**Kick-off: permanent magnet AC servo motor, 1 kW**

We supply machine builders, who need a compact servo motor to drive single axes of robots and machine tools. They bolt it into their own machines and run it from their own drives, so it has to fit mounts and cables that already exist. Plan for 3,000 a year. It is a middle-priced product: cost matters, but a motor that stops a customer's line costs more.

**Output.** 3.2 N m continuous, 9.6 N m peak, 3,000 rpm, about 1 kW. The drive works on 400 V three-phase and gives 3 A continuously and 10 A at peak. There is no forced air, and the machine's mounting face may reach 65 °C. Axes must creep smoothly. The drive must know the rotor's position within a turn at switch-on, and must be warned of an overheated winding. Holding brakes are outside this project.

**Shaft load.** 640 N radially at the middle of the shaft end and 120 N axially, for 15,000 hours at rated speed.

**Mounting.** Spigot 95 j6, 3 mm high; four M8 screws on a 115 mm circle, put in from the motor's side. Shaft end 19 k6 with a 6 mm key and an M6 centre thread; its length is open. The shaft's shoulder lies in the plane of the flange face.

**Cables.** Customers have M23 plugs, one for power and one for signals. The fitter must be able to set each cable by hand to leave toward the shaft end, toward the rear or to one side.

**Room.** Motors stand side by side, so no wider than 110 mm. No more than 150 mm behind the flange face and 95 mm above the shaft axis, connectors included. No more than 5.5 kg, as some ride on moving arms.

**Environment and service.** IP65, with coolant splash, and gearbox oil at the shaft. The position sensor must be replaceable with the motor still bolted to its machine.

Processes and suppliers are open.

The designer's answer:

## What the torque and the shaft load ask

At 3.2 N m and 3,000 rpm (314 rad/s) the shaft gives 1.0 kW. The size of the air gap follows from the continuous torque. With a 52 mm stator bore and a 45 mm stack, the shear on the bore is 3.2 / (2π × 0.026² × 0.045) = 16.7 kPa, which is reasonable without a fan.

The radial load acts 14 mm in front of the flange face. The bearing centres lie 17.5 and 95 mm behind it. The front bearing therefore carries 640 × 109 / 77.5 = 900 N and the rear one 260 N.

## Twelve short coils instead of crossing ones

An overlapped winding gives a smooth field, but its coil heads cross each other. Allowing 20 mm a head, against 9.3 mm for coils wound round single teeth, the motor would reach 153 mm behind the flange with the same gaps to the shields. That breaks the 150 mm limit, so I take twelve teeth with one coil each, and eight poles.

This pairing cogs 24 times a turn, once every 15°. Two rows of magnets offset by 7.5° put their main cogging in opposition. One rotor sheet serves both rows: its locating tab stands 3.75° beside a pole, and the rear stack is turned over.

Each coil has 85 turns of 0.6 mm wire, and four in series make a phase. I estimate 1.15 N m per ampere when hot, so 3 A gives 3.45 N m before drag. At 3,000 rpm the motor generates 1.15 × 314 / √3 = 209 V between phases, which leaves the 400 V drive room to push current.

## Getting the heat to the flange

A phase has 44.4 m of wire, about 3.7 Ω at 110 °C. Three phases at 3 A lose 3 × 9 × 3.7 = 100 W. The current density is 3 / 0.283 = 10.6 A/mm², high for a motor without a fan. Heat must therefore have a solid path: varnish fills the winding, and the stack is shrunk and bonded into an aluminium housing that bolts to the front shield.

The shrink fit is 0.1 mm on 90 mm. Aluminium outgrows steel by about 0.001 mm per kelvin at this diameter, so with the widest H6 bore the grip is gone near 100 °C. Epoxy then carries torque and heat, and a 4 mm dowel in a keyway backs it up. Three 130 °C thermistors, one a phase, and a temperature sensor sit on the coil heads.

## A housing cut by the mounting screws

The M8 screws lie 40.7 mm from the axis both ways, inside a 100 mm square. A plain square body would bury them. The housing is therefore a cross with 65 mm flats, and its R8 corner recesses leave over 1.5 mm round a 13 mm screw head. The wall is still 4.3 mm at the recess and 5 mm at the flats.

A die-cast housing could include the flange, but 1.5° of draft over its 109 mm length is 2.9 mm a side, to be bored away. An extrusion has no draft; it is sawn, bored, drilled and tapped, and one undercut is milled for the power leads. The two shields and the cover do have ribs, bosses and chambers, so they are die cast in A380 and turned where they fit. At 3,000 a year their dies are a commitment, still to be costed.

## Rotor and shaft

The rotor core is 44 mm across, with holes that lighten it. Sixteen neodymium magnets are glued on. At full speed each 7.2 g magnet pulls outward with about 17 N. A 0.3 mm glass band backs up the glue and leaves 0.5 mm to the stator.

The shaft is C45 steel. The shaft end is weakest at the inner end of its keyway, 11 mm from the load. Counting only the 15.5 mm circle that the keyway leaves, 640 N × 11 mm gives 19 MPa in bending and 9.6 N m gives 13 MPa in torsion, together about 30 MPa before notch effects. Even if the notch trebles that, 90 MPa is well below the 250 MPa or so that C45 bears in rotating bending. A 28 mm shaft end is enough for the key: 9.6 N m puts 1,010 N on 16 × 2.5 mm of flank, or 25 MPa, where C45 yields at 300 MPa or more.

## One bearing locates, one floats

A 6205 in the front shield holds the shaft both ways, between shoulders and circlips, with a shim to remove end play. With a catalogue rating of 14 kN it lasts (14,000 / 900)³ = 3,760 million turns, or 20,900 hours at 3,000 rpm. A 6203 slides in the rear shield, so heat cannot jam the pair. Behind it a wave spring presses with about 150 N, more than the 120 N thrust, and keeps the balls loaded. Spring and thrust together put at most 270 N along the front bearing, 0.3 of its radial load; with C3 clearance that takes nothing off the calculated life.

## Position sensing beside a hot winding

An optical encoder resolves more finely, but puts electronics 13 mm behind the coil heads. I choose a two-pole resolver: it is only windings and iron, and it reads absolutely within a turn. A key sets its rotor to the magnets, and slotted ears on its stator trim the rest. It sits in its own chamber behind the rear bearing, under a cover with four screws.

## Cables and sealing

Two bought M23 elbows swivel on top of the housing, 33 mm apart sideways. Each turns 264° between stops, so its wires cannot be wound up. The phase leads keep a loop behind the coil heads, which gives length for crimping. Earth has its own screw on bare metal in the resolver chamber.

O-rings close the three body joints, and the connectors bring their own. The shaft seal's lip faces outward, against coolant and gearbox oil.

## Order of assembly

The wound and varnished stator slides into the warm housing along its dowel. The balanced rotor is pressed into the front shield's bearing, and the two go in together from the front. With the rear still open, the connectors are wired. The rear shield follows, with the earth lug and resolver plug passed through its windows. Then come resolver, cover and shaft seal. A failed resolver comes out at the rear; a bonded stator is not meant to be replaced.

## Check against the brief

- **Continuous and peak torque, speed, drive current:** to be tested. Saturation at 10 A and winding temperature with a 65 °C flange are the open points.
- **Smooth creeping:** to be tested.
- **Position at switch-on, overheating warning:** met, by the two-pole resolver and the 130 °C thermistors.
- **Shaft load and life:** the bearings' fatigue life is met by calculation, 20,900 hours against 15,000, and the shaft's strength likewise. The life of their grease and of the shaft seal, with the flange at 65 °C, is to be tested.
- **Width:** met, 100.15 mm over the nameplate; 110 allowed.
- **Length behind flange:** met, 131.5 mm of 150.
- **Height above axis:** met, 82.5 mm over the dust caps, of 95.
- **Mass:** met on a budget of 4.6 kg, under the 5.5 kg limit; to be weighed.
- **Spigot, screws and shaft end:** met: spigot 95 j6 × 3 mm, four 9 mm holes on 115 mm, shaft 19 k6 with 6 mm key and M6 thread, shoulder level with the flange face. The weak spot is the 28 mm length: many couplings are made for 40 mm, so customers must check their hubs. We have to ask them before release; if they need 40 mm, the shaft end must grow.
- **Cable directions:** met. Seen from the shaft end, power goes front, rear or right, and signals front, rear or left. Both cannot leave to the same side, and near its stops an elbow needs its neighbour turned away. Whether the 6-pole power and 12-pole signal inserts match the customers' plugs, pin for pin, is still to be confirmed with them.
- **IP65:** to be tested.
- **Sensor replacement in place:** met, with a new zero trim afterwards.
- **Volume and cost:** not costed, so it isn't shown that the processes suit 3,000 a year; dies and unit cost must be worked out before release.

design.py (build123d, millimetres) builds the pieces and their assembly, and ends with product, the parts list, where each made piece names the folder of its shop programs. Its other words: bodies: what moves as one, the first standing still; joins: how the copies of a body hold; joints: a tree, each at 0 in the pose drawn; after: joints that move first; holds_by: the pair that keeps a setting, or hand, or load; flexible: thin and springy; stops: copies that meet at the end of a range; cables: drawn only; order: each copy with the way it comes from, and how far; show: about six seconds of the product at work; stands: false if it is held, hung or bolted down; mounted: what a wall, door or bench holds; in_place: wound, tied or threaded where it sits; carries: the load of its use; yearly: how many are made in a year; spec: the ratings, loads, sizes and flows of such a product; drives: what moves each axis; tools: tool points with their payload. Part 1 of 3:

FILE: design.py
"""Permanent magnet AC servo motor, 100 mm frame: 12 teeth, 8 poles, resolver, two M23 swivel elbows.

The flange face is y = 0 and the shaft points to -y. A station is a distance behind the flange face.
Round pieces are built about their own Z, with X toward the top of the motor and Y toward its right side.
"""
import math

from build123d import *


# Body
FRAME = 100
ARM_W = 65  # raised flat between two corner recesses
ARM_R = 3
RECESS_R = 8
BODY_END = 120
FLANGE_T = 6
REAR_PLATE_T = 5
HOUSING_END = BODY_END - REAR_PLATE_T
HOUSING_L = HOUSING_END - FLANGE_T
AXIS_HEIGHT = FRAME / 2

# Mounting face: spigot and bolt circle of IEC 60072 FF115, with the holes for M8 that servo motors of this frame have
FLANGE_D = 134
SPIGOT_D, SPIGOT_H = 95, 3  # j6
BOLT_CIRCLE, BOLT_HOLE = 115, 9
POCKET_W, POCKET_DEPTH = 11, 3
FRONT_SCREW_AT = (44, 27.5)  # four, as a pinwheel
REAR_SCREW_AT = (43.5, 25)

# Shop sizes
PITCH = {2.5: 0.45, 3: 0.5, 4: 0.7, 5: 0.8, 6: 1}
CLEARANCE = {3: 3.4, 4: 4.5, 5: 5.5}
LEAD_IN = 0.5
PILOT_PLAY = 0.03
STOCK = 0.5  # on die-cast faces that are machined
DRAFT_OUT, DRAFT_IN = 1.5, 3
CAST_R = 1.5
RING_CORD, RING_GROOVE_W, RING_GROOVE_DEPTH = 1.5, 2.1, 1.2  # ISO 3601 static seal, 20% squeeze
REGISTER_L, REGISTER_WALL, RING_GROOVE_AT = 5, 3.5, 1.4

# Stator: 12 teeth
TEETH = 12
STATOR_D, STATOR_BORE = 90, 52
SHRINK_FIT = 0.1  # in an H6 bore, over epoxy for 180 C, which carries torque and heat when the hot housing lets go
SHEET_T, SHEETS = 0.5, 90
STACK_L = SHEET_T * SHEETS
STACK_START = 39
STACK_END = STACK_START + STACK_L
STACK_MID = STACK_START + STACK_L / 2
TOOTH_W, TIP_BACK, YOKE_FACE, SLOT_MOUTH, SLOT_R = 7, 27.5, 40, 2.8, 0.5
HALF_SLOT = 180 / TEETH
PEG_AT, PEG_HOLE, PEG_D, PEG_L = 40.7, 2.5, 2.3, 2.5
NOTCH_W, NOTCH_DEPTH = 4.1, 1.5  # the notches of all sheets make one keyway
DOWEL_D, DOWEL_L, DOWEL_FIT = 4, 6, 0.02  # ISO 2338 m6, tight enough to plug its hole
DOWEL_AT, DOWEL_SUNK = STACK_START + 5, 0.2  # it goes in first, and guides the keyway for the stator's last 40 mm
TURNS, WINDING_WIRE = 85, 0.6  # 49% copper in a coil, 34% in the slot
NEEDLE_LANE = 2.2  # stays free between the two coils of a slot
PAPER_T, PAPER_OVER, LINER_TAIL = 0.25, 2.5, 6.2  # the liner runs on past the tooth's lip
WEDGE_T, WEDGE_FROM, WEDGE_PLAY = 0.3, 4.05, 0.05  # it laps the liner, for 3 mm of creepage from wire to iron
SEPARATOR_FROM, SEPARATOR_W = 28.9, 11.8  # from the wedge to the slot's floor
SADDLE_H, SADDLE_R, INSULATOR_WALL, CHEEK_ROOT_R = 3.5, 1, 1.4, 0.4
INNER_CHEEK, OUTER_CHEEK = (11.6, 7), (19, 10)  # width and height
COIL_IN, COIL_OUT = TIP_BACK + PAPER_T + WEDGE_T + WEDGE_PLAY, YOKE_FACE - PAPER_T
SENSOR_SIZE, SPLICE_SIZE, SENSOR_AT = (5, 3.5, 2), (5, 8, 3.5), 36
THERMISTOR_TEETH, SENSOR_TOOTH, SOCKET_TOOTH, SPLICE_TOOTH = (4, 5, 6), 7, 8, 10
CORE_STEEL = "electrical steel M400-50A"
CORE_STRIP = f"{CORE_STEEL} to EN 10106, both sides insulated with bonding varnish; the stack is baked under pressure"
SLOT_PAPER = "calendered aramid paper 0.25 mm to IEC 60819-3-3, class 200"

# Housing
REAR_BORE = 88  # its step stops the stator
END_TAP, END_DRILL = 12.5, 14  # depths of the M5 holes
LEAD_HOLE = 17.5  # under each connector
LEAD_WAY_W, LEAD_WAY_L, LEAD_WAY_H, LEAD_WAY_ROOF = 16, 5.5, 10, 4  # undercut from the power hole, past the coil heads
TOP_TAP, TOP_DRILL = 3.75, 4.5  # depths of the M3 holes, blind and flat-bottomed as they lie outside the base's O-ring

# Rotor: 8 poles in two skewed rows
POLES, SKEW = 8, 7.5
CORE_D, CORE_BORE, CORE_FIT = 44, 26, 0.06  # on a straight knurl
CORE_HOLE_D, CORE_HOLE_AT = 4, 17
TAB_W, TAB_H, CORE_KEYWAY_W, CORE_KEYWAY_DEPTH = 3.9, 1.2, 4, 1.5  # clock the magnets to the shaft
TAB_RELIEF, RELIEF_H = 1, 0.6  # beside the tab's root
RIB_W, RIB_H = 1, 0.7  # ribs between the magnets
MAGNET_T, MAGNET_EDGE, MAGNET_ARC, GLUE_LINE = 3.2, 1.2, 41.5, 0.03
BAND_T = 0.3  # leaves 0.5 mm of running clearance
PLATE_D, PLATE_T, PLATE_HOLE_D, PLATE_HOLE_AT = 48, 3, 3, 19.5

# Bearings, clips and seal: bore, outside, width
FRONT_BEARING, FRONT_RING_D, FRONT_BEARING_AT = (25, 52, 15), 33.6, 10  # 6205
REAR_BEARING, REAR_RING_D, REAR_BEARING_AT = (17, 40, 12), 24.4, 89  # 6203
FRONT_BALLS, REAR_BALLS = (9, 7.9, 39), (8, 6.7, 29)  # count, size and pitch circle
FRONT_BEARING_END = FRONT_BEARING_AT + FRONT_BEARING[2]
REAR_BEARING_END = REAR_BEARING_AT + REAR_BEARING[2]
JOURNAL_FIT, FLOAT_PLAY = 0.01, 0.02  # k5 journals; the rear outer ring slides
SHAFT_CLIP_D, SHAFT_CLIP_T, SHAFT_GROOVE_W = 23.9, 1.2, 1.3  # DIN 471 25
BORE_CLIP_D, BORE_CLIP_T, BORE_GROOVE_W = 55, 2, 2.15  # DIN 472 52
SHIM_BORE, SHIM_T = 42, 0.2  # DIN 988, picked from 0.1 to 0.3 so that the outer ring has no end play
SHAFT_CLIP_AT, BORE_CLIP_AT = FRONT_BEARING_AT - SHAFT_CLIP_T, FRONT_BEARING_END + SHIM_T
BORE_GROOVE_AT = BORE_CLIP_AT + BORE_CLIP_T - BORE_GROOVE_W  # each clip lies against the flank that takes its load
SEAL, SEAL_AT = (24, 40, 7), 0.5  # DIN 3760 A; seal and hub lie behind the shaft's shoulder
SPRING_D, SPRING_BORE, SPRING_T, SPRING_FREE = 39, 32, 0.6, 3.1  # about 150 N as fitted, more than the rated thrust
SPRING_ROOM, SPRING_PRESS = 2, 0.2

# Shaft: cylindrical end of the ISO 775 short series, its shoulder in the plane of the flange face; keys to DIN 6885 A
END_D, END_L = 19, 28  # k6
END_THREAD, END_THREAD_L, END_HOLE_L = 6, 16, 21  # DIN 332 D
KEY_W, KEY_L, KEYWAY_DEPTH, KEY_FIT = 6, 22, 3.5, 0.02
KEY_ANGLE = 45  # from the top toward the right
TAIL_KEY_W, TAIL_KEY_L, TAIL_KEYWAY_DEPTH, TAIL_KEY_AT = 4, 10, 2.5, 112.5  # clocks the resolver's rotor
SEAL_LAND_END, COLLAR_D, SHOULDER_D, NECK_D = 7, 31, 22, 16
TAIL_THREAD, TAIL_PITCH, TAIL_RELIEF_D, TAIL_RELIEF_W, TAIL_END = 10, 0.75, 8.8, 2, 127.5
SLEEVE_WALL, SLEEVE_TIP, SLEEVE_GAP, SLEEVE_STEP = 2, 1.2, 0.5, 2
SLEEVE_STRETCH = 0.5  # its bore is so much under the shaft's size

# Front shield
HUB_D, FACE_RECESS_D, FACE_RECESS_AT, FRONT_WALL_END = 48, 84, 1.5, 6
FRONT_DISH = 3  # the wall is dished so far back toward hub and boss
FRONT_BOSS_D, FRONT_BOSS_END = 61, 29
THROAT_D, RELIEF_D, RELIEF_DEPTH = 36, 45, 0.8
RIBS, SHIELD_RIB_T, FRONT_RIB_TOP = 8, 3, 22

# Rear shield, resolver and cover
REAR_BOSS_D, REAR_BOSS_AT, REAR_THROAT_D = 48, 88.5, 30
WEB_AT = REAR_BEARING_END + SPRING_ROOM
CHAMBER_D, CHAMBER_WALL, CHAMBER_FLOOR = 68, 3.2, 108
RESOLVER_D, RESOLVER_BORE, RESOLVER_W, RESOLVER_AT = 52, 31, 14, 106
RESOLVER_END = RESOLVER_AT + RESOLVER_W
RESOLVER_ROTOR_D, RESOLVER_SHAFT_D = 30, 12
EAR_T, EAR_D, EAR_ARC, EAR_TRIM, RESOLVER_SCREW_AT, RESOLVER_SCREW_ANGLE = 2, 66, 34, 7, 29.8, 30
WINDOW_AT, WINDOW_SIZE = 30, (5, 12)  # wide enough for a plug or the earth lug
RESOLVER_WINDOW, EARTH_WINDOW = -30, 70  # angles from the top
PLUG_PITCH, PLUG_H, PLUG_L, PLUG_IN, SOCKET_L, SOCKET_WALL = 1.25, 2.4, 6, 4, 6, 0.6
RESOLVER_POLES, SENSOR_POLES, RESOLVER_SOCKET_AT = 6, 4, 22.5
EARTH_AT, EARTH_ANGLE, LUG_D, LUG_T, LUG_L, LUG_BARREL = 30, 113, 7, 0.8, 13, 3.6  # on the chamber's turned floor
WASHER_T = 0.5
COVER_D, COVER_T, COVER_END, COVER_WALL, COVER_SPIGOT_L = 88, 3, 131.5, 2.5, 4.5
COVER_SCREW_AT, COVER_BOSS_D, COVER_TAP, COVER_DRILL = 39, 8.5, 8.5, 10
COVER_BOSS_AT = 107
PRY_W, PRY_AT, PRY_DEPTH = 8, 42, 1.5  # two notches under the cover's rim
SINK_D = 11.2  # ISO 10642 M5

# Connectors: M23 x 1, square flange 26 with holes on 19.8
POWER_AT, POWER_ANGLE = (16.5, 85), -32
SIGNAL_AT, SIGNAL_ANGLE = (-16.5, 97), -12
SWING, STOP_ANGLE, KNEE_LUG_ARC = 264, 160, 20  # a lug in each base, on the side toward the other elbow, ends the swing
BASE_W, BASE_T, BASE_HOLES, COLLAR_OD, COLLAR_H = 26, 3, 19.8, 21.6, 5.6
SWIVEL_D, SWIVEL_NECK_D, SWIVEL_BORE, SWIVEL_FLOOR, SWIVEL_SHOULDER, FRICTION_D = 19, 14, 12, 1.7, 3.1, 15.6
BEAD_D, BEAD_T, CONTACT_ROOM, CONTACT_T, CONTACT_PRESS = 16.8, 1, 0.8, 0.2, 0.1
BASE_RING_D, SWIVEL_RING, SWIVEL_RING_AT = 18, (17, 1), 4.3
ELBOW_H, ELBOW_D, ELBOW_FRONT = 19, 26, 10
ELBOW_ROWS = [  # y, half width, top and bottom of the barrel
    (-ELBOW_FRONT, 13, 31.8, 6.2), (-6, 13, 31.8, 6.2), (-2, 13, 31.8, 6.2), (2, 12.6, 31.6, 6.2), (6, 11, 31, 6.4), (9, 8.6, 30.2, 6.8), (11.5, 5.8, 29.3, 7.5)]
NOSE_D, NOSE_BORE, NOSE_END, NOSE_RING_D = 23, 19.5, 21, 21.5  # the M23 x 1 thread takes the plug's nut
SPINE_W, HOOD_SCREW_AT, HOOD_SCREW_SEAT, HOOD_THREAD_END = 10, 7.3, 29, 23.3
KNEE_D, KNEE_FACE, KNEE_SPIGOT_L, KNEE_LEDGE, KNEE_WALL = 17.6, 4.5, 3.8, 8.2, 1.1
KNEE_TOP = ELBOW_H + KNEE_D / 2
HOOD_SEAM = [(-KNEE_FACE, KNEE_LEDGE), (6.5, ELBOW_H), (12, 29.5)]  # y and z of the hood's rear edge
HOOD_RING, HOOD_RING_AT = (17.5, 1), 6.5  # on the knee's spigot
FLUTES, FLUTE_D, FLUTE_FROM, FLUTE_STEP, FLUTE_AT = 4, 1.3, 30, 9, 13.7
INSERT_D, INSERT_SEAT_L, INSERT_NOSE_D, INSERT_L, INSERT_FLAT, NOSE_FLOOR = 15.6, 6.8, 14.6, 9.5, 0.4, 12.5
PIN_TAIL, PIN_SHOULDER, PIN_TIP, SHROUD_D, SHROUD_H = 3.5, 8.5, 16, 3.5, 1.5  # 3 mm of air and 4 of creepage round each power pin
POWER_PINS = [(5, 60 * k + 30) for k in range(6)]  # radius and angle from the top
POWER_WIRING = (4, 5, 0, 1)  # the pins of U, V, W and earth
EARTH_SPRING_W, EARTH_SPRING_T = 1.6, 0.2
SIGNAL_PINS = [(6, 40 * k + 20) for k in range(9)] + [(2.4, 120 * k) for k in range(3)]
SIGNAL_WIRING = (4, 10, 1, 2, 6, 5, 7, 11, 8, 0)  # the pins of the four sensor wires and the six resolver wires
POWER_PIN_D, SIGNAL_PIN_D, PIN_BODY = 2, 1, 0.8
CAP_WALL, CAP_L, CAP_RIM_D, CAP_RIM_T = 0.9, 10.4, 27, 1.6

# Wires, over their insulation
PHASE_WIRE, LINK_WIRE, SIGNAL_WIRE = 1.6, 1.1, 0.8
LINK_RADII, LINK_AT, SENSOR_WIRE_AT = (28.6, 30, 31.4), 95, 97
LOOP_OUT, LOOP_BACK, LOOP_END, LOOP_AT = YOKE_FACE + INSULATOR_WALL / 2, 30, 11, 96.6  # the phase leads' spare length
TIE_SIZE, TIE_WALL, TIE_TOOTH, TIE_AT = (7.2, 2.3, 2.5), 0.3, 3, -7
LEAD_PITCH, LEAD_BEND_R, LEAD_BEND_HEIGHT, LEAD_LEAN = 1.7, 5, 91, 53  # the power leads lean from their loop to the swivel's axis
SHEATH_BORE, SHEATH_WALL, SHEATH_L, SHEATH_RUN_IN, SHEATH_HEIGHT = (7.1, 1.8), 0.35, 7.5, 2.6, 93  # lead sleeves

# Labels, left blank
LABEL_T = 0.15
OVAL_SIZE, OVAL_AT = (10, 5.5), (2.5, 22.5)
WARNING_SIZE, WARNING_AT = (14, 7.5), (2.5, 4)
NAMEPLATE_SIZE = (56, 34)  # on the right side

ON_BASE = (Align.CENTER, Align.CENTER, Align.MIN)
UNDER_TOP = (Align.CENTER, Align.CENTER, Align.MAX)


def lean(height, angle):
    """How far a drafted wall moves in over its height."""
    return height * math.tan(math.radians(angle))


def polar(radius, angle):
    return radius * math.cos(math.radians(angle)), radius * math.sin(math.radians(angle))


def turned(point, angle):
    c, s = polar(1, angle)
    return point[0] * c - point[1] * s, point[0] * s + point[1] * c


def pinwheel(point):
    return [turned(point, 90 * k) for k in range(4)]


def outline(corners, plane=Plane.XY):
    """A face through corners (u, v), or (u, v, radius) where a corner is rounded."""
    with BuildSketch() as flat:
        with BuildLine():
            Polyline([c[:2] for c in corners], close=True)
        make_face()
        for u, v, radius in (c for c in corners if len(c) == 3):
            fillet(flat.vertices().sort_by_distance((u, v, 0))[0], radius)
    return plane * flat.sketch.face()


def half_section(corners):
    """A face in (radius, z), to revolve about Z."""
    return outline(corners, Plane.XZ)


def ring_section(bore, outside, start, width):
    return half_section([(bore / 2, start), (outside / 2, start), (outside / 2, start + width), (bore / 2, start + width)])


def cross_corners(grow=0.0):
    """The body's outline: a square with four corner recesses."""
    far, near = FRAME / 2 + grow, ARM_W / 2 + grow
    quarter = [((far, near), ARM_R + grow), ((near, near), RECESS_R - grow), ((near, far), ARM_R + grow)]
    return [(*turned(p, 90 * k), r) for k in range(4) for p, r in quarter]


def base_holes(at):
    """The four screw places of a connector base, as (x, station)."""
    return [(at[0] + u, at[1] + v) for u, v in pinwheel((BASE_HOLES / 2, BASE_HOLES / 2))]


def core_drill(d):
    return d - PITCH[d]


# ---------------------------------------------------------------- housing, shields and cover

HOUSING_BORE = [  # radius and z, from the front end
    (STATOR_D / 2 + LEAD_IN, 0), (STATOR_D / 2, 2 * LEAD_IN), (STATOR_D / 2, STACK_END - FLANGE_T),
    (REAR_BORE / 2, STACK_END - FLANGE_T), (REAR_BORE / 2, HOUSING_L - 2 * LEAD_IN), (REAR_BORE / 2 + LEAD_IN, HOUSING_L)]


def make_housing():
    """Extruded and bored; z = 0 is the end that meets the flange."""
    with BuildPart() as housing:
        extrude(outline(cross_corners()), HOUSING_L, dir=(0, 0, 1))
        revolve(half_section([(0, 0), *HOUSING_BORE, (0, HOUSING_L)]), Axis.Z, mode=Mode.SUBTRACT)
        for z, places in ((0, FRONT_SCREW_AT), (HOUSING_L, REAR_SCREW_AT)):
            with Locations([(x, y, z) for x, y in pinwheel(places)]):
                Cylinder(5 / 2, 2 * END_TAP, mode=Mode.SUBTRACT)
                Cylinder(core_drill(5) / 2, 2 * END_DRILL, mode=Mode.SUBTRACT)
        top = Plane.YZ.offset(FRAME / 2)
        for at in (POWER_AT, SIGNAL_AT):
            with Locations(top * Pos(at[0], at[1] - FLANGE_T)):
                Cylinder(LEAD_HOLE / 2, FRAME / 4, align=UNDER_TOP, mode=Mode.SUBTRACT)
            with Locations([top * Pos(x, station - FLANGE_T) for x, station in base_holes(at)]):
                Cylinder(3 / 2, TOP_TAP, align=UNDER_TOP, mode=Mode.SUBTRACT)
                Cylinder(core_drill(3) / 2, TOP_DRILL, align=UNDER_TOP, mode=Mode.SUBTRACT)
        with BuildSketch(top.offset(-LEAD_WAY_ROOF)):
            with Locations((POWER_AT[0], POWER_AT[1] + LEAD_WAY_L / 2 - FLANGE_T)):
                SlotCenterToCenter(LEAD_WAY_L, LEAD_WAY_W, rotation=90)
        extrude(amount=-LEAD_WAY_H, mode=Mode.SUBTRACT)
        with Locations(Plane.YZ.offset(-FRAME / 2) * Pos(0, DOWEL_AT - FLANGE_T)):
            Cylinder((DOWEL_D - DOWEL_FIT) / 2, 2 * DOWEL_L, align=ON_BASE, mode=Mode.SUBTRACT)
    return housing.part


def shield_rib(inner, outer, foot, high, low):
    """A drafted rib along X that stands on z = foot and falls from z = high to z = low."""
    def end(x, top):
        root, tip = SHIELD_RIB_T / 2 + lean(abs(high - foot), DRAFT_OUT), SHIELD_RIB_T / 2 + lean(abs(high - top), DRAFT_OUT)
        return outline([(-root, foot), (root, foot), (tip, top), (-tip, top)], Plane.YZ.offset(x))
    with BuildPart() as rib:
        loft([end(inner, high), end(outer, low)], ruled=True)
    return rib.part


FRONT_REGISTER_R = (STATOR_D - PILOT_PLAY) / 2
FRONT_REGISTER_END = FLANGE_T + REGISTER_L
SEAL_END = SEAL_AT + SEAL[2]
SPIGOT_PROFILE = [(SPIGOT_D / 2 - LEAD_IN, -SPIGOT_H), (SPIGOT_D / 2, LEAD_IN - SPIGOT_H), (SPIGOT_D / 2, 0)]
SEAL_BORE = [(HUB_D / 2 + 1, SEAL_AT), (SEAL[1] / 2 + LEAD_IN, SEAL_AT), (SEAL[1] / 2, SEAL_AT + 2 * LEAD_IN), (SEAL[1] / 2, SEAL_END), (THROAT_D / 2, SEAL_END)]
FRONT_REGISTER = [(FRONT_REGISTER_R - LEAD_IN, FRONT_REGISTER_END), (FRONT_REGISTER_R, FRONT_REGISTER_END - LEAD_IN), (FRONT_REGISTER_R, FLANGE_T)]
FRONT_SEAT = [
    (FRONT_BEARING[1] / 2 + LEAD_IN, FRONT_BOSS_END), (FRONT_BEARING[1] / 2, FRONT_BOSS_END - LEAD_IN), (FRONT_BEARING[1] / 2, FRONT_BEARING_AT),
    (RELIEF_D / 2, FRONT_BEARING_AT), (RELIEF_D / 2, FRONT_BEARING_AT - RELIEF_DEPTH), (THROAT_D / 2, FRONT_BEARING_AT - RELIEF_DEPTH)]


def front_shield_casting():
    """As it leaves the die, with stock on the faces that are turned; z = 0 is the flange face."""
    nose, back, ring, boss = -SPIGOT_H - STOCK, FLANGE_T + STOCK, FRONT_REGISTER_END + STOCK, FRONT_BOSS_END + STOCK
    recess, hollow = lean(FACE_RECESS_AT - nose, 4.5), STATOR_D / 2 - REGISTER_WALL
    hub, seat, floor = SEAL_AT - STOCK, FRONT_BEARING[1] / 2 - 0.3, FRONT_BEARING_AT + STOCK
    with BuildPart() as casting:
        with BuildSketch(Plane.XY.offset(back)):
            Rectangle(FRAME, FRAME)
            Circle(FLANGE_D / 2, mode=Mode.INTERSECT)
        extrude(amount=-FLANGE_T - 2 * STOCK, taper=DRAFT_OUT)
        Cylinder(STATOR_D / 2 - 1, FRAME, mode=Mode.SUBTRACT)
        revolve(half_section([
            (SEAL[1] / 2 - 0.3, hub), (HUB_D / 2, hub), (HUB_D / 2 + recess, FACE_RECESS_AT + FRONT_DISH, CAST_R), (FRONT_BOSS_D / 2, FACE_RECESS_AT + FRONT_DISH, 3),
            (FACE_RECESS_D / 2 - recess, FACE_RECESS_AT, CAST_R), (FACE_RECESS_D / 2, nose),
            (SPIGOT_D / 2 + STOCK, nose), (SPIGOT_D / 2 + STOCK + lean(SPIGOT_H, DRAFT_IN), -STOCK, 0.8), (FRAME / 2 - 0.5, -STOCK),
            (FRAME / 2 - 0.5, back), (STATOR_D / 2 + STOCK + lean(REGISTER_L, DRAFT_IN), back, 0.8), (STATOR_D / 2 + STOCK, ring),
            (hollow, ring), (hollow - lean(ring - FRONT_WALL_END, 4.5), FRONT_WALL_END, CAST_R),
            (FRONT_BOSS_D / 2 + lean(boss - FRONT_WALL_END, 2), FRONT_WALL_END + FRONT_DISH, CAST_R), (FRONT_BOSS_D / 2, boss),
            (seat, boss), (seat - lean(boss - floor, 2.2), floor, 0.8), (THROAT_D / 2 - 0.3, floor),
            (THROAT_D / 2 - 0.3 - lean(floor - SEAL_END, 5), SEAL_END - STOCK),
            (SEAL[1] / 2 - 0.3 - lean(SEAL[2], 3.6), SEAL_END - STOCK, 0.8)]), Axis.Z)
        with PolarLocations(0, RIBS):
            add(shield_rib(FRONT_BOSS_D / 2 - 1, hollow + 1, FRONT_WALL_END - 1, FRONT_RIB_TOP, FRONT_REGISTER_END - 2))
        fillet(casting.edges(Select.NEW), 0.6)
    return casting.part


def make_front_shield():
    casting, out = front_shield_casting(), FLANGE_D
    with BuildPart() as shield:
        add(casting)
        # Front side: faces, spigot, sunken hub and seal bore
        revolve(half_section([(0, -10), (out, -10), (out, 0), *SPIGOT_PROFILE[::-1], (SEAL_BORE[0][0], -SPIGOT_H), *SEAL_BORE, (0, SEAL_END)]),
                Axis.Z, mode=Mode.SUBTRACT)
        # Inner side: register, bearing seat and their grooves
        revolve(half_section([(STATOR_D / 2 - REGISTER_WALL - 0.5, FRONT_REGISTER_END), *FRONT_REGISTER, (out, FLANGE_T), (out, FRONT_REGISTER_END + 1),
                              (STATOR_D / 2 - REGISTER_WALL - 0.5, FRONT_REGISTER_END + 1)]), Axis.Z, mode=Mode.SUBTRACT)
        revolve(half_section([(0, FRONT_BOSS_END + 1), (out, FRONT_BOSS_END + 1), (out, FRONT_BOSS_END), *FRONT_SEAT, (THROAT_D / 2, 0), (0, 0)]), Axis.Z, mode=Mode.SUBTRACT)
        revolve(ring_section(STATOR_D - 2 * RING_GROOVE_DEPTH, STATOR_D, FLANGE_T + RING_GROOVE_AT, RING_GROOVE_W), Axis.Z, mode=Mode.SUBTRACT)
        revolve(ring_section(RELIEF_D, BORE_CLIP_D, BORE_GROOVE_AT, BORE_GROOVE_W), Axis.Z, mode=Mode.SUBTRACT)
        # Mounting holes, and the open pockets of the shield screws
        with PolarLocations(BOLT_CIRCLE / 2, 4, 45):
            Hole(BOLT_HOLE / 2)
        with BuildSketch(Plane.XY.offset(POCKET_DEPTH)):
            with PolarLocations(0, 4), Locations((FRONT_SCREW_AT[0] + POCKET_W / 2, FRONT_SCREW_AT[1])):
                SlotCenterToCenter(POCKET_W, POCKET_W)
        extrude(amount=-POCKET_DEPTH - SPIGOT_H, mode=Mode.SUBTRACT)
        with Locations(pinwheel(FRONT_SCREW_AT)):
            Hole(CLEARANCE[5] / 2)
    return shield.part


def rear(station):
    """z in the rear shield, whose z = 0 is the face that meets the housing."""
    return station - HOUSING_END


REAR_REGISTER_R = (REAR_BORE - PILOT_PLAY) / 2
REAR_SEAT_R = (REAR_BEARING[1] + FLOAT_PLAY) / 2
REAR_REGISTER = [(REAR_REGISTER_R - LEAD_IN, -REGISTER_L), (REAR_REGISTER_R, LEAD_IN - REGISTER_L), (REAR_REGISTER_R, 0)]
REAR_SEAT = [(REAR_SEAT_R + LEAD_IN, rear(REAR_BOSS_AT)), (REAR_SEAT_R, rear(REAR_BOSS_AT) + LEAD_IN), (REAR_SEAT_R, rear(WEB_AT)), (REAR_THROAT_D / 2, rear(WEB_AT))]
CHAMBER_BORE = [
    (CHAMBER_D / 2 + LEAD_IN, REAR_PLATE_T), (CHAMBER_D / 2, REAR_PLATE_T - 2 * LEAD_IN), (CHAMBER_D / 2, rear(CHAMBER_FLOOR)),
    (RESOLVER_D / 2 + 0.3, rear(CHAMBER_FLOOR)), (RESOLVER_D / 2, rear(CHAMBER_FLOOR) - 0.3), (RESOLVER_D / 2, rear(RESOLVER_AT) - 0.2),
    (REAR_THROAT_D / 2, rear(RESOLVER_AT) - 0.2)]
RESOLVER_SCREWS = [polar(RESOLVER_SCREW_AT, RESOLVER_SCREW_ANGLE + 120 * k) for k in range(3)]
COVER_SCREWS = pinwheel(polar(COVER_SCREW_AT, 45))


def rear_shield_casting():
    """A cup that reaches into the housing: the bearing boss in front, the resolver's chamber behind."""
    nose, web, ring, back = rear(REAR_BOSS_AT) - STOCK, rear(WEB_AT), -REGISTER_L - STOCK, REAR_PLATE_T + STOCK
    cup, hollow = CHAMBER_D / 2 + CHAMBER_WALL, REAR_BORE / 2 - REGISTER_WALL + 0.5
    seat, floor, pilot = REAR_BEARING[1] / 2 - 0.3, rear(CHAMBER_FLOOR) + STOCK, rear(RESOLVER_AT) + 0.3
    with BuildPart() as casting:
        loft([outline(cross_corners(), Plane.XY.offset(-STOCK)), outline(cross_corners(-lean(back + STOCK, DRAFT_OUT)), Plane.XY.offset(back))], ruled=True)
        Cylinder(REAR_BORE / 2 - 1, FRAME, mode=Mode.SUBTRACT)
        revolve(half_section([
            (seat, nose), (REAR_BOSS_D / 2, nose), (REAR_BOSS_D / 2 + lean(web - nose, DRAFT_OUT), web, CAST_R),
            (cup - lean(-web, DRAFT_OUT), web, CAST_R), (cup, 0.5, 1), (hollow - lean(REGISTER_L, 4.5), 0.5, 1), (hollow, ring),
            (REAR_BORE / 2 + STOCK, ring), (REAR_BORE / 2 + STOCK + lean(REGISTER_L, DRAFT_IN), -STOCK, 0.8), (REAR_BORE / 2 + 2.5, -STOCK), (REAR_BORE / 2, back),
            (CHAMBER_D / 2 - 0.3, back), (CHAMBER_D / 2 - 0.3 - lean(back - floor, DRAFT_IN), floor, 0.8),
            (RESOLVER_D / 2 - 0.3, floor), (RESOLVER_D / 2 - 0.6, pilot, 0.8), (REAR_THROAT_D / 2 - 0.3, pilot),
            (REAR_THROAT_D / 2 - 0.7, web - STOCK), (seat - lean(web - nose, 2.5), web - STOCK, 0.8)]), Axis.Z)
        # Bosses for the cover screws
        with Locations((0, 0, 1)), PolarLocations(COVER_SCREW_AT, 4, 45):
            Cone(COVER_BOSS_D / 2, COVER_BOSS_D / 2 + lean(1 - rear(COVER_BOSS_AT), DRAFT_OUT), 1 - rear(COVER_BOSS_AT), rotation=(0, 0, 180), align=UNDER_TOP)
        fillet(casting.edges(Select.NEW), 0.6)
        # Windows for the resolver's wires and for the earth lead
        with BuildSketch(Plane.XY.offset(web - 1)):
            with Locations([Rot(0, 0, angle) * Pos(WINDOW_AT, 0) for angle in (RESOLVER_WINDOW, EARTH_WINDOW)]):
                RectangleRounded(WINDOW_SIZE[0] - 1, WINDOW_SIZE[1] - 1, 1.8)
        extrude(amount=floor - web + 1.5, taper=-4, mode=Mode.SUBTRACT)
    return casting.part


def make_rear_shield():
    casting, out = rear_shield_casting(), FLANGE_D
    with BuildPart() as shield:
        add(casting)
        # Inner side: bearing seat, register and its groove
        nose = rear(REAR_BOSS_AT)
        revolve(half_section([(0, nose - 1), (out, nose - 1), (out, nose), *REAR_SEAT, (REAR_THROAT_D / 2, 0), (0, 0)]), Axis.Z, mode=Mode.SUBTRACT)
        revolve(half_section([(REAR_REGISTER[0][0], rear(COVER_BOSS_AT)), *REAR_REGISTER, (out, 0), (out, rear(COVER_BOSS_AT))]), Axis.Z, mode=Mode.SUBTRACT)
        revolve(ring_section(REAR_BORE - 2 * RING_GROOVE_DEPTH, REAR_BORE, -RING_GROOVE_AT - RING_GROOVE_W, RING_GROOVE_W), Axis.Z, mode=Mode.SUBTRACT)
        # Rear side: face, chamber and the resolver's pilot
        revolve(half_section([(0, 10), (out, 10), (out, REAR_PLATE_T), *CHAMBER_BORE, (0, CHAMBER_BORE[-1][1])]), Axis.Z, mode=Mode.SUBTRACT)
        with Locations([(x, y, REAR_PLATE_T) for x, y in pinwheel(REAR_SCREW_AT)]):
            CounterSinkHole(CLEARANCE[5] / 2, SINK_D / 2, counter_sink_angle=90)
        with Locations([(x, y, REAR_PLATE_T) for x, y in COVER_SCREWS]):
            Cylinder(4 / 2, COVER_TAP, align=UNDER_TOP, mode=Mode.SUBTRACT)
            Cylinder(core_drill(4) / 2, COVER_DRILL, align=UNDER_TOP, mode=Mode.SUBTRACT)
        with Locations(RESOLVER_SCREWS):
            Hole(3 / 2)
        with Locations(polar(EARTH_AT, EARTH_ANGLE)):
            Hole(4 / 2)
    return shield.part


COVER_PILOT_R = (CHAMBER_D - 2 * PILOT_PLAY) / 2
COVER_TOP = COVER_END - BODY_END
COVER_SPIGOT = [(COVER_PILOT_R - LEAD_IN, -COVER_SPIGOT_L), (COVER_PILOT_R, LEAD_IN - COVER_SPIGOT_L), (COVER_PILOT_R, 0)]
COVER_GROOVE_AT = -1 - RING_GROOVE_W


def cover_casting():
    """A hat over the resolver; z = 0 is the face that lies on the rear shield."""
    inside, crown = CHAMBER_D / 2 - 3.5, CHAMBER_D / 2 - 1
    with BuildPart() as casting:
        revolve(half_section([
            (0, COVER_TOP + STOCK), (crown - lean(COVER_TOP, 6), COVER_TOP + STOCK, 3), (crown, COVER_T, 1),
            (COVER_D / 2 - lean(COVER_T, DRAFT_IN), COVER_T, 1), (COVER_D / 2, -STOCK),
            (CHAMBER_D / 2 + STOCK + lean(COVER_SPIGOT_L, DRAFT_IN), -STOCK, 0.8), (CHAMBER_D / 2 + STOCK, -COVER_SPIGOT_L - STOCK),
            (inside + 0.5, -COVER_SPIGOT_L - STOCK), (inside - lean(COVER_TOP, 5), COVER_TOP - COVER_WALL, CAST_R), (0, COVER_TOP - COVER_WALL)]), Axis.Z)
    return casting.part


def make_cover():
    casting = cover_casting()
    with BuildPart() as cover:
        add(casting)
        revolve(half_section([(0, -10), (COVER_D, -10), (COVER_D, 0), *COVER_SPIGOT[::-1], (0, -COVER_SPIGOT_L)]), Axis.Z, mode=Mode.SUBTRACT)
        revolve(ring_section(CHAMBER_D - 2 * RING_GROOVE_DEPTH, CHAMBER_D, COVER_GROOVE_AT, RING_GROOVE_W), Axis.Z, mode=Mode.SUBTRACT)
        split(bisect_by=Plane.XY.offset(COVER_TOP), keep=Keep.BOTTOM)
        with Locations(COVER_SCREWS):
            Hole(CLEARANCE[4] / 2)
        # A screwdriver in these notches lifts the cover off its O-ring
        with BuildSketch():
            with PolarLocations(PRY_AT + PRY_W / 2, 2, 90):
                SlotCenterToCenter(PRY_W, PRY_W)
        extrude(amount=PRY_DEPTH, mode=Mode.SUBTRACT)
    return cover.part


# ---------------------------------------------------------------- stator

def slot_side(inset=0.0):
    """Tip, root and floor of a slot whose middle lies along X, on the side of -Y."""
    tip, flank, yoke = TIP_BACK + inset, TOOTH_W / 2 + inset, YOKE_FACE - inset
    return [turned(p, -HALF_SLOT) for p in ((tip, flank), (yoke, flank), (yoke, lean(yoke, HALF_SLOT)))]


def slot_corners():
    tip, root, floor = slot_side()
    lip = turned((TIP_BACK, lean(TIP_BACK, HALF_SLOT) - SLOT_MOUTH / 2 / math.cos(math.radians(HALF_SLOT))), -HALF_SLOT)
    side = [(STATOR_BORE / 2 - 2, -SLOT_MOUTH / 2), lip, (*tip, SLOT_R), (*root, SLOT_R)]
    return [*side, (*floor, SLOT_R), *[(c[0], -c[1], *c[2:]) for c in side[::-1]]]


def make_stator_lamination():
    slot = outline(slot_corners())
    with BuildPart() as lamination:
        with BuildSketch():
            Circle((STATOR_D + SHRINK_FIT) / 2)
            Circle(STATOR_BORE / 2, mode=Mode.SUBTRACT)
            with PolarLocations(0, TEETH, HALF_SLOT):
                add(slot, mode=Mode.SUBTRACT)
            with PolarLocations(PEG_AT, TEETH):
                Circle(PEG_HOLE / 2, mode=Mode.SUBTRACT)
            with Locations((-STATOR_D / 2, 0)):
                RectangleRounded(2 * NOTCH_DEPTH, NOTCH_W, 0.3, mode=Mode.SUBTRACT)
        extrude(amount=SHEET_T)
    return lamination.part


def liner_line(inset):
    side = [turned((TIP_BACK + inset, LINER_TAIL), -HALF_SLOT), *slot_side(inset)]
    return side + [(x, -y) for x, y in side[-2::-1]]


def make_slot_liner():
    """Folded paper that lines one slot and stands out of the stack at both ends."""
    def folded(inset):
        line = liner_line(inset)
        return [line[0], *[(*p, SLOT_R - inset) for p in line[1:-1]], line[-1]]
    with BuildPart() as liner:
        extrude(outline(folded(0) + folded(PAPER_T)[::-1]), STACK_L + 2 * PAPER_OVER, dir=(0, 0, 1))
    return liner.part


def make_slot_wedge():
    """A creased strip, pushed in between liner and wire after winding; it shuts the slot's mouth."""
    def face(depth):
        edge = turned((depth, WEDGE_FROM), -HALF_SLOT)
        return [edge, (depth / math.cos(math.radians(HALF_SLOT)), 0), (edge[0], -edge[1])]
    with BuildPart() as wedge:
        extrude(outline(face(TIP_BACK + PAPER_T) + face(TIP_BACK + PAPER_T + WEDGE_T)[::-1]), STACK_L + 2 * PAPER_OVER, dir=(0, 0, 1))
    return wedge.part


def make_phase_separator():
    """A paper strip that drops into the needle's lane and lies against one of its two coils."""
    with BuildPart() as separator:
        with BuildSketch():
            RectangleRounded(SEPARATOR_W, STACK_L + 2 * OUTER_CHEEK[1] - 4, 1.5)
        extrude(amount=PAPER_T)
    return separator.part


def make_tooth_insulator():
    """A saddle with two cheeks on the end of a tooth; X runs outward from the motor's axis, z = 0 is the stack's end."""
    with BuildPart() as insulator:
        half, top = TOOTH_W / 2, TOOTH_W / 2 - lean(SADDLE_H, 1)
        extrude(outline([(-half, 0), (half, 0), (top, SADDLE_H, SADDLE_R), (-top, SADDLE_H, SADDLE_R)], Plane.YZ.offset(TIP_BACK - 0.5)),
                YOKE_FACE - TIP_BACK + 1, dir=(1, 0, 0))
        for middle, (width, height) in ((TIP_BACK - INSULATOR_WALL / 2, INNER_CHEEK), (YOKE_FACE + INSULATOR_WALL / 2, OUTER_CHEEK)):
            with BuildSketch():
                with Locations((middle, 0)):
                    RectangleRounded(INSULATOR_WALL, width, 0.5)
            extrude(amount=height, taper=1)
            fillet(insulator.edges(Select.NEW).filter_by_position(Axis.Z, 0.1, height), CHEEK_ROOT_R)
        with BuildSketch():
            with Locations(((TIP_BACK + YOKE_FACE) / 2 - 0.5, 0)):
                RectangleRounded(YOKE_FACE - TIP_BACK - 2, TOOTH_W - 2 * INSULATOR_WALL, 0.8)
        extrude(amount=SADDLE_H - INSULATOR_WALL + 0.1, taper=3, mode=Mode.SUBTRACT)
        fillet(insulator.edges(Select.LAST).group_by(Axis.Z)[-1], CHEEK_ROOT_R)
        with Locations((PEG_AT, 0, 0)):
            Cone(PEG_D / 2, PEG_D / 2 - 0.2, SADDLE_H - 0.5, align=ON_BASE)
            Cone(PEG_D / 2 - 0.1, PEG_D / 2, PEG_L, align=UNDER_TOP)
    return insulator.part


def coil_build(radius):
    """Thickness of the winding at that distance from the axis: it fills its half of the slot up to the needle's lane."""
    return lean(radius, HALF_SLOT) - NEEDLE_LANE / 2 / math.cos(math.radians(HALF_SLOT)) - TOOTH_W / 2 - PAPER_T


def make_coil():
    """Needle-wound round one tooth; the turns are drawn as their envelope"""
    width, length = TOOTH_W + 2 * PAPER_T, STACK_L + 2 * SADDLE_H
    with BuildPart() as coil:
        for radius in (COIL_IN, COIL_OUT):
            with BuildSketch(Plane.YZ.offset(radius)):
                build = coil_build(radius)
                RectangleRounded(width + 2 * build, length + 2 * build, SADDLE_R + build)
        loft(ruled=True)
        with BuildSketch(Plane.YZ):
            RectangleRounded(width, length, SADDLE_R)
        extrude(amount=STATOR_D, mode=Mode.SUBTRACT)
    return coil.part


def make_sensor():
    """A temperature sensor's bead in its sleeve."""
    with BuildPart() as sensor:
        Box(*SENSOR_SIZE, align=ON_BASE)
        fillet(sensor.edges().filter_by(Axis.X), 0.7)
    return sensor.part


# ---------------------------------------------------------------- rotor

CORE_SEAT_AT, CORE_SEAT_END = STACK_START - PLATE_T, STACK_END + PLATE_T
TAIL_AT = RESOLVER_END - 1


def step_up(d, z, way):
    """A shoulder's corner with its lead-in; way is the direction in which that diameter runs on."""
    return [(d / 2 - LEAD_IN, z), (d / 2, z + way * LEAD_IN)]


SHAFT_FRONT = [  # radius and station, from the shaft end to the collar
    (END_D / 2 - 1, -END_L), (END_D / 2, 1 - END_L), (END_D / 2, 0), *step_up(SEAL[0], 0, 1), (SEAL[0] / 2, SEAL_LAND_END - LEAD_IN),
    ((FRONT_BEARING[0] + JOURNAL_FIT) / 2, SEAL_LAND_END + LEAD_IN), ((FRONT_BEARING[0] + JOURNAL_FIT) / 2, FRONT_BEARING_END), *step_up(COLLAR_D, FRONT_BEARING_END, 1)]
SHAFT_REAR = [  # from the tail to the collar
    *step_up(TAIL_THREAD, TAIL_END, -1), (TAIL_THREAD / 2, TAIL_AT), *step_up(RESOLVER_SHAFT_D - 0.02, TAIL_AT, -1), ((RESOLVER_SHAFT_D - 0.02) / 2, RESOLVER_AT),
    *step_up(NECK_D, RESOLVER_AT, -1), (NECK_D / 2, REAR_BEARING_END + 1), ((REAR_BEARING[0] + JOURNAL_FIT) / 2, REAR_BEARING_END),
    ((REAR_BEARING[0] + JOURNAL_FIT) / 2, REAR_BEARING_AT), *step_up(SHOULDER_D, REAR_BEARING_AT, -1), (SHOULDER_D / 2, CORE_SEAT_END + 1),
    ((CORE_BORE + CORE_FIT) / 2 - LEAD_IN, CORE_SEAT_END + 1), ((CORE_BORE + CORE_FIT) / 2, CORE_SEAT_END), ((CORE_BORE + CORE_FIT) / 2, CORE_SEAT_AT),
    *step_up(COLLAR_D, CORE_SEAT_AT, -1)]
KEY_AT, KEY_FLOOR = -END_L / 2, END_D / 2 - KEYWAY_DEPTH
CORE_KEY_FLOOR, TAIL_KEY_FLOOR = CORE_BORE / 2 - CORE_KEYWAY_DEPTH, RESOLVER_SHAFT_D / 2 - TAIL_KEYWAY_DEPTH
KEYWAYS = [  # floor, middle, length and width; the one under the rotor core is open to the rear
    (KEY_FLOOR, KEY_AT, KEY_L, KEY_W - KEY_FIT),
    (CORE_KEY_FLOOR, STACK_MID + PLATE_T - 0.5, STACK_L + 2 * PLATE_T + CORE_KEYWAY_W, CORE_KEYWAY_W),
    (TAIL_KEY_FLOOR, TAIL_KEY_AT, TAIL_KEY_L, TAIL_KEY_W - KEY_FIT)]


def make_shaft():
    """z is the station; all three keyways face X."""
    with BuildPart() as shaft:
        revolve(half_section([(0, -END_L), *SHAFT_FRONT, *SHAFT_REAR[::-1], (0, TAIL_END)]), Axis.Z)
        revolve(ring_section(SHAFT_CLIP_D, COLLAR_D, SHAFT_CLIP_AT, SHAFT_GROOVE_W), Axis.Z, mode=Mode.SUBTRACT)
        revolve(ring_section(TAIL_RELIEF_D, COLLAR_D, TAIL_AT, TAIL_RELIEF_W), Axis.Z, mode=Mode.SUBTRACT)
        with Locations((0, 0, -END_L)):
            Cylinder(END_THREAD / 2, END_THREAD_L, align=ON_BASE, mode=Mode.SUBTRACT)
            Cylinder(core_drill(END_THREAD) / 2, END_HOLE_L, align=ON_BASE, mode=Mode.SUBTRACT)
            Cone(END_THREAD / 2 + 1, END_THREAD / 2, lean(1, 60), align=ON_BASE, mode=Mode.SUBTRACT)
        for floor, middle, length, width in KEYWAYS:
            with BuildSketch(Plane.YZ.offset(floor)):
                with Locations((0, middle)):
                    SlotOverall(length, width, rotation=90)
            extrude(amount=KEY_W, mode=Mode.SUBTRACT)
    return shaft.part


def make_rotor_lamination():
    """Its tab stands half the skew beside a pole, so that the rear stack, turned over, is skewed against the front one."""
    with BuildPart() as lamination:
        with BuildSketch():
            Circle(CORE_D / 2)
            with PolarLocations(CORE_D / 2, POLES, 180 / POLES):
                RectangleRounded(2 * RIB_H, RIB_W, 0.25)
            Circle(CORE_BORE / 2, mode=Mode.SUBTRACT)
            with PolarLocations(CORE_BORE / 2, 1, SKEW / 2):
                RectangleRounded(2 * TAB_H, TAB_W, 0.25)
                with GridLocations(0, TAB_W + TAB_RELIEF, 1, 2):
                    RectangleRounded(2 * RELIEF_H, TAB_RELIEF, 0.25, mode=Mode.SUBTRACT)
            with PolarLocations(CORE_HOLE_AT, POLES):
                Circle(CORE_HOLE_D / 2, mode=Mode.SUBTRACT)
        extrude(amount=SHEET_T)
    return lamination.part


def make_magnet():
    """A crowned segment about the rotor's axis."""
    inner, half = CORE_D / 2 + GLUE_LINE, MAGNET_ARC / 2
    with BuildPart() as magnet:
        with BuildSketch():
            with BuildLine():
                back = ThreePointArc(polar(inner, -half), (inner, 0), polar(inner, half))
                crown = ThreePointArc(polar(inner + MAGNET_EDGE, -half), (CORE_D / 2 + MAGNET_T, 0), polar(inner + MAGNET_EDGE, half))
                Line(back @ 0, crown @ 0)
                Line(back @ 1, crown @ 1)
            make_face()
        extrude(amount=STACK_L / 2)
    return magnet.part


def make_rotor_band():
    with BuildPart() as band:
        revolve(ring_section(CORE_D + 2 * MAGNET_T, CORE_D + 2 * (MAGNET_T + BAND_T), 0, STACK_L), Axis.Z)
    return band.part


def make_balancing_plate():
    """Its ring of holes takes the balancing putty."""
    with BuildPart() as plate:
        revolve(ring_section(CORE_BORE, PLATE_D, 0, PLATE_T), Axis.Z)
        chamfer(plate.edges().filter_by(GeomType.CIRCLE), LEAD_IN)
        with PolarLocations(PLATE_HOLE_AT, POLES):
            Hole(PLATE_HOLE_D / 2)
    return plate.part


def make_key(width, length):
    with BuildPart() as key:
        with BuildSketch():
            SlotOverall(length, width, rotation=90)
        extrude(amount=width)
        chamfer(key.edges().filter_by(Plane.XY), 0.3)
    return key.part


def make_shaft_sleeve():
    """A soft cap stretched over shaft and key, with an ear to pull it by; z is the station."""
    key_top, tip = KEY_FLOOR + KEY_W, -END_L - SLEEVE_TIP
    with BuildPart() as sleeve:
        with Locations((0, 0, tip)):
            Cylinder(END_D / 2 + SLEEVE_WALL, -tip - SLEEVE_GAP, align=ON_BASE)
        fillet(sleeve.edges().group_by(Axis.Z)[0], 1.2)
        with BuildSketch(Plane.YZ):
            with Locations((0, tip + SLEEVE_STEP)):
                RectangleRounded(KEY_W + 2 * SLEEVE_WALL, -tip - SLEEVE_STEP - SLEEVE_GAP, 1.5, align=(Align.CENTER, Align.MIN))
        extrude(amount=key_top + SLEEVE_WALL)
        fillet(sleeve.faces().sort_by(Axis.X)[-1].edges(), 1.2)
        with Locations(Rot(0, 0, -90 - KEY_ANGLE) * Pos(END_D / 2 + 0.5, 0, tip + 2.5)):
            Cone(4, 2, 4, align=ON_BASE)
        with BuildSketch(Plane.XY.offset(-END_L)):
            Circle((END_D - SLEEVE_STRETCH) / 2)
        extrude(amount=END_L, mode=Mode.SUBTRACT)
        with BuildSketch(Plane.XY.offset(KEY_AT - KEY_L / 2)):
            Rectangle(key_top, KEY_W, align=(Align.MIN, Align.CENTER))
        extrude(amount=END_L, mode=Mode.SUBTRACT)
    return sleeve.part


# ---------------------------------------------------------------- bearings, clips, seals, resolver

def make_inner_ring(size, shoulder, balls):
    """With its balls and their cage."""
    (bore, _, width), (count, ball, pitch) = size, balls
    with BuildPart() as ring:
        revolve(ring_section(bore, shoulder, 0, width), Axis.Z)
        chamfer(ring.edges().filter_by(GeomType.CIRCLE), 0.3)
        with Locations((0, 0, width / 2)), PolarLocations(pitch / 2, count, 180 / count):
            Sphere(ball / 2, rotation=(0, 0, 180))
        revolve(ring_section(pitch - 2, pitch + 2, width / 2 - 0.6, 1.2), Axis.Z)
    return ring.part


def make_outer_ring(size, shoulder, balls):
    """With its raceway and its two seals."""
    (_, outside, width), (_, ball, pitch) = size, balls
    with BuildPart() as ring:
        revolve(ring_section(2 * pitch - shoulder, outside, 0, width), Axis.Z)
        chamfer(ring.edges().filter_by(GeomType.CIRCLE), 0.3)
        with Locations((0, 0, width / 2)):
            Torus(pitch / 2, ball / 2 + 0.02, mode=Mode.SUBTRACT)
        for z in (0.4, width - 1.4):
            revolve(ring_section(shoulder + 0.2, outside - 2, z, 1), Axis.Z)
    return ring.part


def make_shaft_clip():
    """DIN 471 25 x 1.2"""
    with BuildPart() as clip:
        with BuildSketch():
            with Locations((-0.6, 0)):
                Circle(SHAFT_CLIP_D / 2 + 2.4)
            with PolarLocations(SHAFT_CLIP_D / 2 + 2.2, 2, -13, 52):
                Circle(2.3)
                Circle(1, mode=Mode.SUBTRACT)
            Circle(SHAFT_CLIP_D / 2, mode=Mode.SUBTRACT)
            Rectangle(SHAFT_CLIP_D, 2.5, align=(Align.MIN, Align.CENTER), mode=Mode.SUBTRACT)
        extrude(amount=SHAFT_CLIP_T)
    return clip.part


def make_bore_clip():
    """DIN 472 52 x 2"""
    with BuildPart() as clip:
        with BuildSketch():
            Circle(BORE_CLIP_D / 2)
            with Locations((1, 0)):
                Circle(BORE_CLIP_D / 2 - 3.7, mode=Mode.SUBTRACT)
            with PolarLocations(BORE_CLIP_D / 2 - 3.8, 2, -20, 80):
                Circle(3.2)
                Circle(1.25, mode=Mode.SUBTRACT)
            Rectangle(BORE_CLIP_D, 11, align=(Align.MIN, Align.CENTER), mode=Mode.SUBTRACT)
        extrude(amount=BORE_CLIP_T)
    return clip.part


def make_wave_spring(bore, outside, thickness, height):
    """A washer with three waves."""
    rise = height - thickness
    rims = [Edge.make_spline([Vector(*polar(d / 2, a), rise * (1 - math.cos(math.radians(3 * a))) / 2) for a in range(0, 360, 15)], periodic=True)
            for d in (bore, outside)]
    with BuildPart() as spring:
        add(Solid.extrude(Face.make_surface_from_curves(*rims), (0, 0, thickness)))
    return spring.part

def make_lip_seal():
    """z = 0 is its closed back, which goes in first; the lip and its garter spring face the water and oil outside."""
    lip, case, width = SEAL[0] / 2, SEAL[1] / 2 + 0.05, SEAL[2]
    with BuildPart() as seal:
        revolve(half_section([
            (lip + 1.2, 0), (case - 0.4, 0), (case, 0.6), (case, width - 0.6), (case - 0.4, width), (case - 1.6, width), (case - 1.6, 1.6), (lip + 2.3, 1.6),
            (lip + 1.8, width - 3), (lip + 3, width - 2.4), (lip + 3, width - 0.8), (lip + 0.7, width - 0.8), (lip - 0.15, width - 1.8), (lip + 0.8, width - 3.4)]), Axis.Z)
    return seal.part


def make_o_ring(bore, cord=RING_CORD):
    with BuildPart() as ring:
        Torus((bore + cord) / 2, cord / 2)
    return ring.part


def make_resolver_stator():
    """The keys bring its zero within 4 degrees of the magnets; three slotted ears trim the rest."""
    ear_at = CHAMBER_FLOOR - RESOLVER_AT
    with BuildPart() as stator:
        revolve(ring_section(RESOLVER_BORE, RESOLVER_D - PILOT_PLAY, 0, RESOLVER_W), Axis.Z)
        chamfer(stator.edges().filter_by(GeomType.CIRCLE), 0.3)
        for k in range(3):
            angle = RESOLVER_SCREW_ANGLE + 120 * k
            revolve(ring_section(RESOLVER_D - 2, EAR_D, ear_at, EAR_T).rotate(Axis.Z, angle - EAR_ARC / 2), Axis.Z, EAR_ARC)
            with BuildSketch():
                with BuildLine():
                    middle = CenterArc((0, 0), RESOLVER_SCREW_AT, angle - EAR_TRIM, 2 * EAR_TRIM)
                SlotArc(middle, CLEARANCE[3])
            extrude(amount=RESOLVER_W, mode=Mode.SUBTRACT)
    return stator.part


def plug_section(poles):
    """Across X, with a rib to one side that lets the plug in one way only."""
    half, low, high = (poles + 0.5) * PLUG_PITCH / 2, SOCKET_WALL, SOCKET_WALL + PLUG_H
    return outline([(-half, low), (half, low), (half, high), (half - 1, high), (half - 1, high - 0.5), (-half, high - 0.5)], Plane.YZ)


def make_socket(poles):
    """Its mouth is x = 0 and faces X; the contacts are left out"""
    with BuildPart() as socket:
        Box(SOCKET_L, (poles + 0.5) * PLUG_PITCH + 2 * SOCKET_WALL, PLUG_H + 2 * SOCKET_WALL, align=(Align.MAX, Align.CENTER, Align.MIN))
        extrude(plug_section(poles), PLUG_IN, dir=(-1, 0, 0), mode=Mode.SUBTRACT)
    return socket.part


def make_plug(poles):
    """As it sits in its socket; the latch is left out"""
    with BuildPart() as plug:
        extrude(Pos(-PLUG_IN, 0, 0) * plug_section(poles), PLUG_L, dir=(1, 0, 0))
        chamfer(plug.faces().sort_by(Axis.X)[0].edges(), 0.2)
    return plug.part


def make_resolver_rotor():
    """Its keyway marks its electrical zero."""
    with BuildPart() as rotor:
        revolve(ring_section(RESOLVER_SHAFT_D, RESOLVER_ROTOR_D, 0, RESOLVER_W), Axis.Z)
        chamfer(rotor.edges().filter_by(GeomType.CIRCLE), 0.3)
        Box(TAIL_KEY_FLOOR + TAIL_KEY_W + 0.3, TAIL_KEY_W + KEY_FIT, RESOLVER_W, align=(Align.MIN, Align.CENTER, Align.MIN), mode=Mode.SUBTRACT)
    return rotor.part


def make_earth_lug():
    """A narrow ring lug for M4; its barrel points along X."""
    with BuildPart() as lug:
        with BuildSketch():
            Circle(LUG_D / 2)
            Rectangle(LUG_L - 2, LUG_BARREL - 0.2, align=(Align.MIN, Align.CENTER))
            Circle(4.3 / 2, mode=Mode.SUBTRACT)
        extrude(amount=LUG_T)
        with BuildSketch(Plane.YZ.offset(LUG_L)):
            with Locations((0, LUG_BARREL / 2 + 0.1)):
                Circle(LUG_BARREL / 2)
        extrude(amount=-5)
    return lug.part


def make_lock_washer():
    """Under the lug: its teeth bite through the casting's oxide and keep the earth screw tight."""
    with BuildPart() as washer:
        with BuildSketch():
            Circle(LUG_D / 2)
            Circle(4.3 / 2, mode=Mode.SUBTRACT)
            with PolarLocations(LUG_D / 2, 8):
                Rectangle(1.2, 1, mode=Mode.SUBTRACT)
        extrude(amount=WASHER_T)
    return washer.part


def make_lead_sleeve():
    """Flattened by the leads, it keeps them off the edges of the housing's hole and the swivel's neck."""
    with BuildPart() as sleeve:
        with BuildSketch():
            SlotOverall(*(size + 2 * SHEATH_WALL for size in SHEATH_BORE))
            SlotOverall(*SHEATH_BORE, mode=Mode.SUBTRACT)
        extrude(amount=SHEATH_L)
    return sleeve.part


def make_lead_tie():
    """Holds the three phase leads on an insulator's cheek, ahead of their loop, so that nothing pulls at the coils."""
    with BuildPart() as tie:
        with BuildSketch():
            RectangleRounded(*TIE_SIZE[:2], 2 * TIE_WALL)
            RectangleRounded(*(size - 2 * TIE_WALL for size in TIE_SIZE[:2]), TIE_WALL, mode=Mode.SUBTRACT)
        extrude(amount=TIE_SIZE[2])
    return tie.part


def make_star_splice():
    """An insulated crimp that joins the three phase ends."""
    with BuildPart() as splice:
        Box(*SPLICE_SIZE, align=ON_BASE)
        fillet(splice.edges().filter_by(Axis.Y), 1)
    return splice.part


# ---------------------------------------------------------------- connectors: z = 0 is the housing's top, the mouth faces -Y

BORE_AXIS = Axis((0, 0, ELBOW_H), (0, 1, 0))


def along_bore(corners):
    """A face in (radius, y), to revolve about the barrel's axis."""
    return outline(corners, Plane.XY.offset(ELBOW_H))


def stop_lug(bore, outside, start, middle, arc):
    with BuildPart() as lug:
        revolve(ring_section(bore, outside, start, SWIVEL_SHOULDER - SWIVEL_FLOOR - 0.1).rotate(Axis.Z, middle - arc / 2), Axis.Z, arc)
    return lug.part


def make_connector_base():
    with BuildPart() as base:
        with BuildSketch():
            RectangleRounded(BASE_W, BASE_W, 3)
        extrude(amount=BASE_T)
        Cylinder(COLLAR_OD / 2, COLLAR_H, align=ON_BASE)
        chamfer(base.edges().group_by(Axis.Z)[-1], 0.4)
        revolve(half_section([(0, 0), (FRICTION_D / 2, 0), (FRICTION_D / 2, SWIVEL_FLOOR), (SWIVEL_D / 2, SWIVEL_FLOOR), (SWIVEL_D / 2, COLLAR_H), (0, COLLAR_H)]),
                Axis.Z, mode=Mode.SUBTRACT)
        add(stop_lug(SWIVEL_NECK_D + 0.2, SWIVEL_D + 1, SWIVEL_FLOOR, STOP_ANGLE, 360 - SWING - KNEE_LUG_ARC))
        revolve(ring_section(BASE_RING_D + RING_CORD - RING_GROOVE_W, BASE_RING_D + RING_CORD + RING_GROOVE_W, 0, RING_GROOVE_DEPTH), Axis.Z, mode=Mode.SUBTRACT)
        with GridLocations(BASE_HOLES, BASE_HOLES, 2, 2):
            Hole(3.2 / 2)
    return base.part


def make_friction_sleeve():
    """Squeezed between base and neck, it keeps the elbow where it is set."""
    with BuildPart() as sleeve:
        revolve(ring_section(SWIVEL_NECK_D - 0.05, FRICTION_D, 0.2, SWIVEL_FLOOR - 0.2), Axis.Z)
    return sleeve.part


def elbow_section(y, half, top, bottom):
    """Two round flanks between a flat spine and a flat belly."""
    with BuildSketch(Plane.XZ.offset(-y)) as section:
        with BuildLine():
            flanks = [ThreePointArc((way * SPINE_W / 2, top), (way * half, ELBOW_H), (way * SPINE_W / 3, bottom)) for way in (1, -1)]
            for end in (0, 1):
                Line(flanks[0] @ end, flanks[1] @ end)
        make_face()
    return section.sketch


def knee_room():
    """All that lies behind the hood's edge, and the barrel over which the hood slides."""
    side = [(-ELBOW_FRONT, 0), (-ELBOW_FRONT, KNEE_LEDGE), *HOOD_SEAM, (ELBOW_D, HOOD_SEAM[-1][1]), (ELBOW_D, 0)]
    with BuildPart() as room:
        extrude(outline(side, Plane.YZ), ELBOW_D, both=True)
        with BuildSketch(Plane.XZ.offset(KNEE_FACE)):
            Rectangle(KNEE_D, ELBOW_H, align=(Align.CENTER, Align.MIN))
            with Locations((0, ELBOW_H)):
                Circle(KNEE_D / 2)
        extrude(amount=-ELBOW_D)
    return room.part
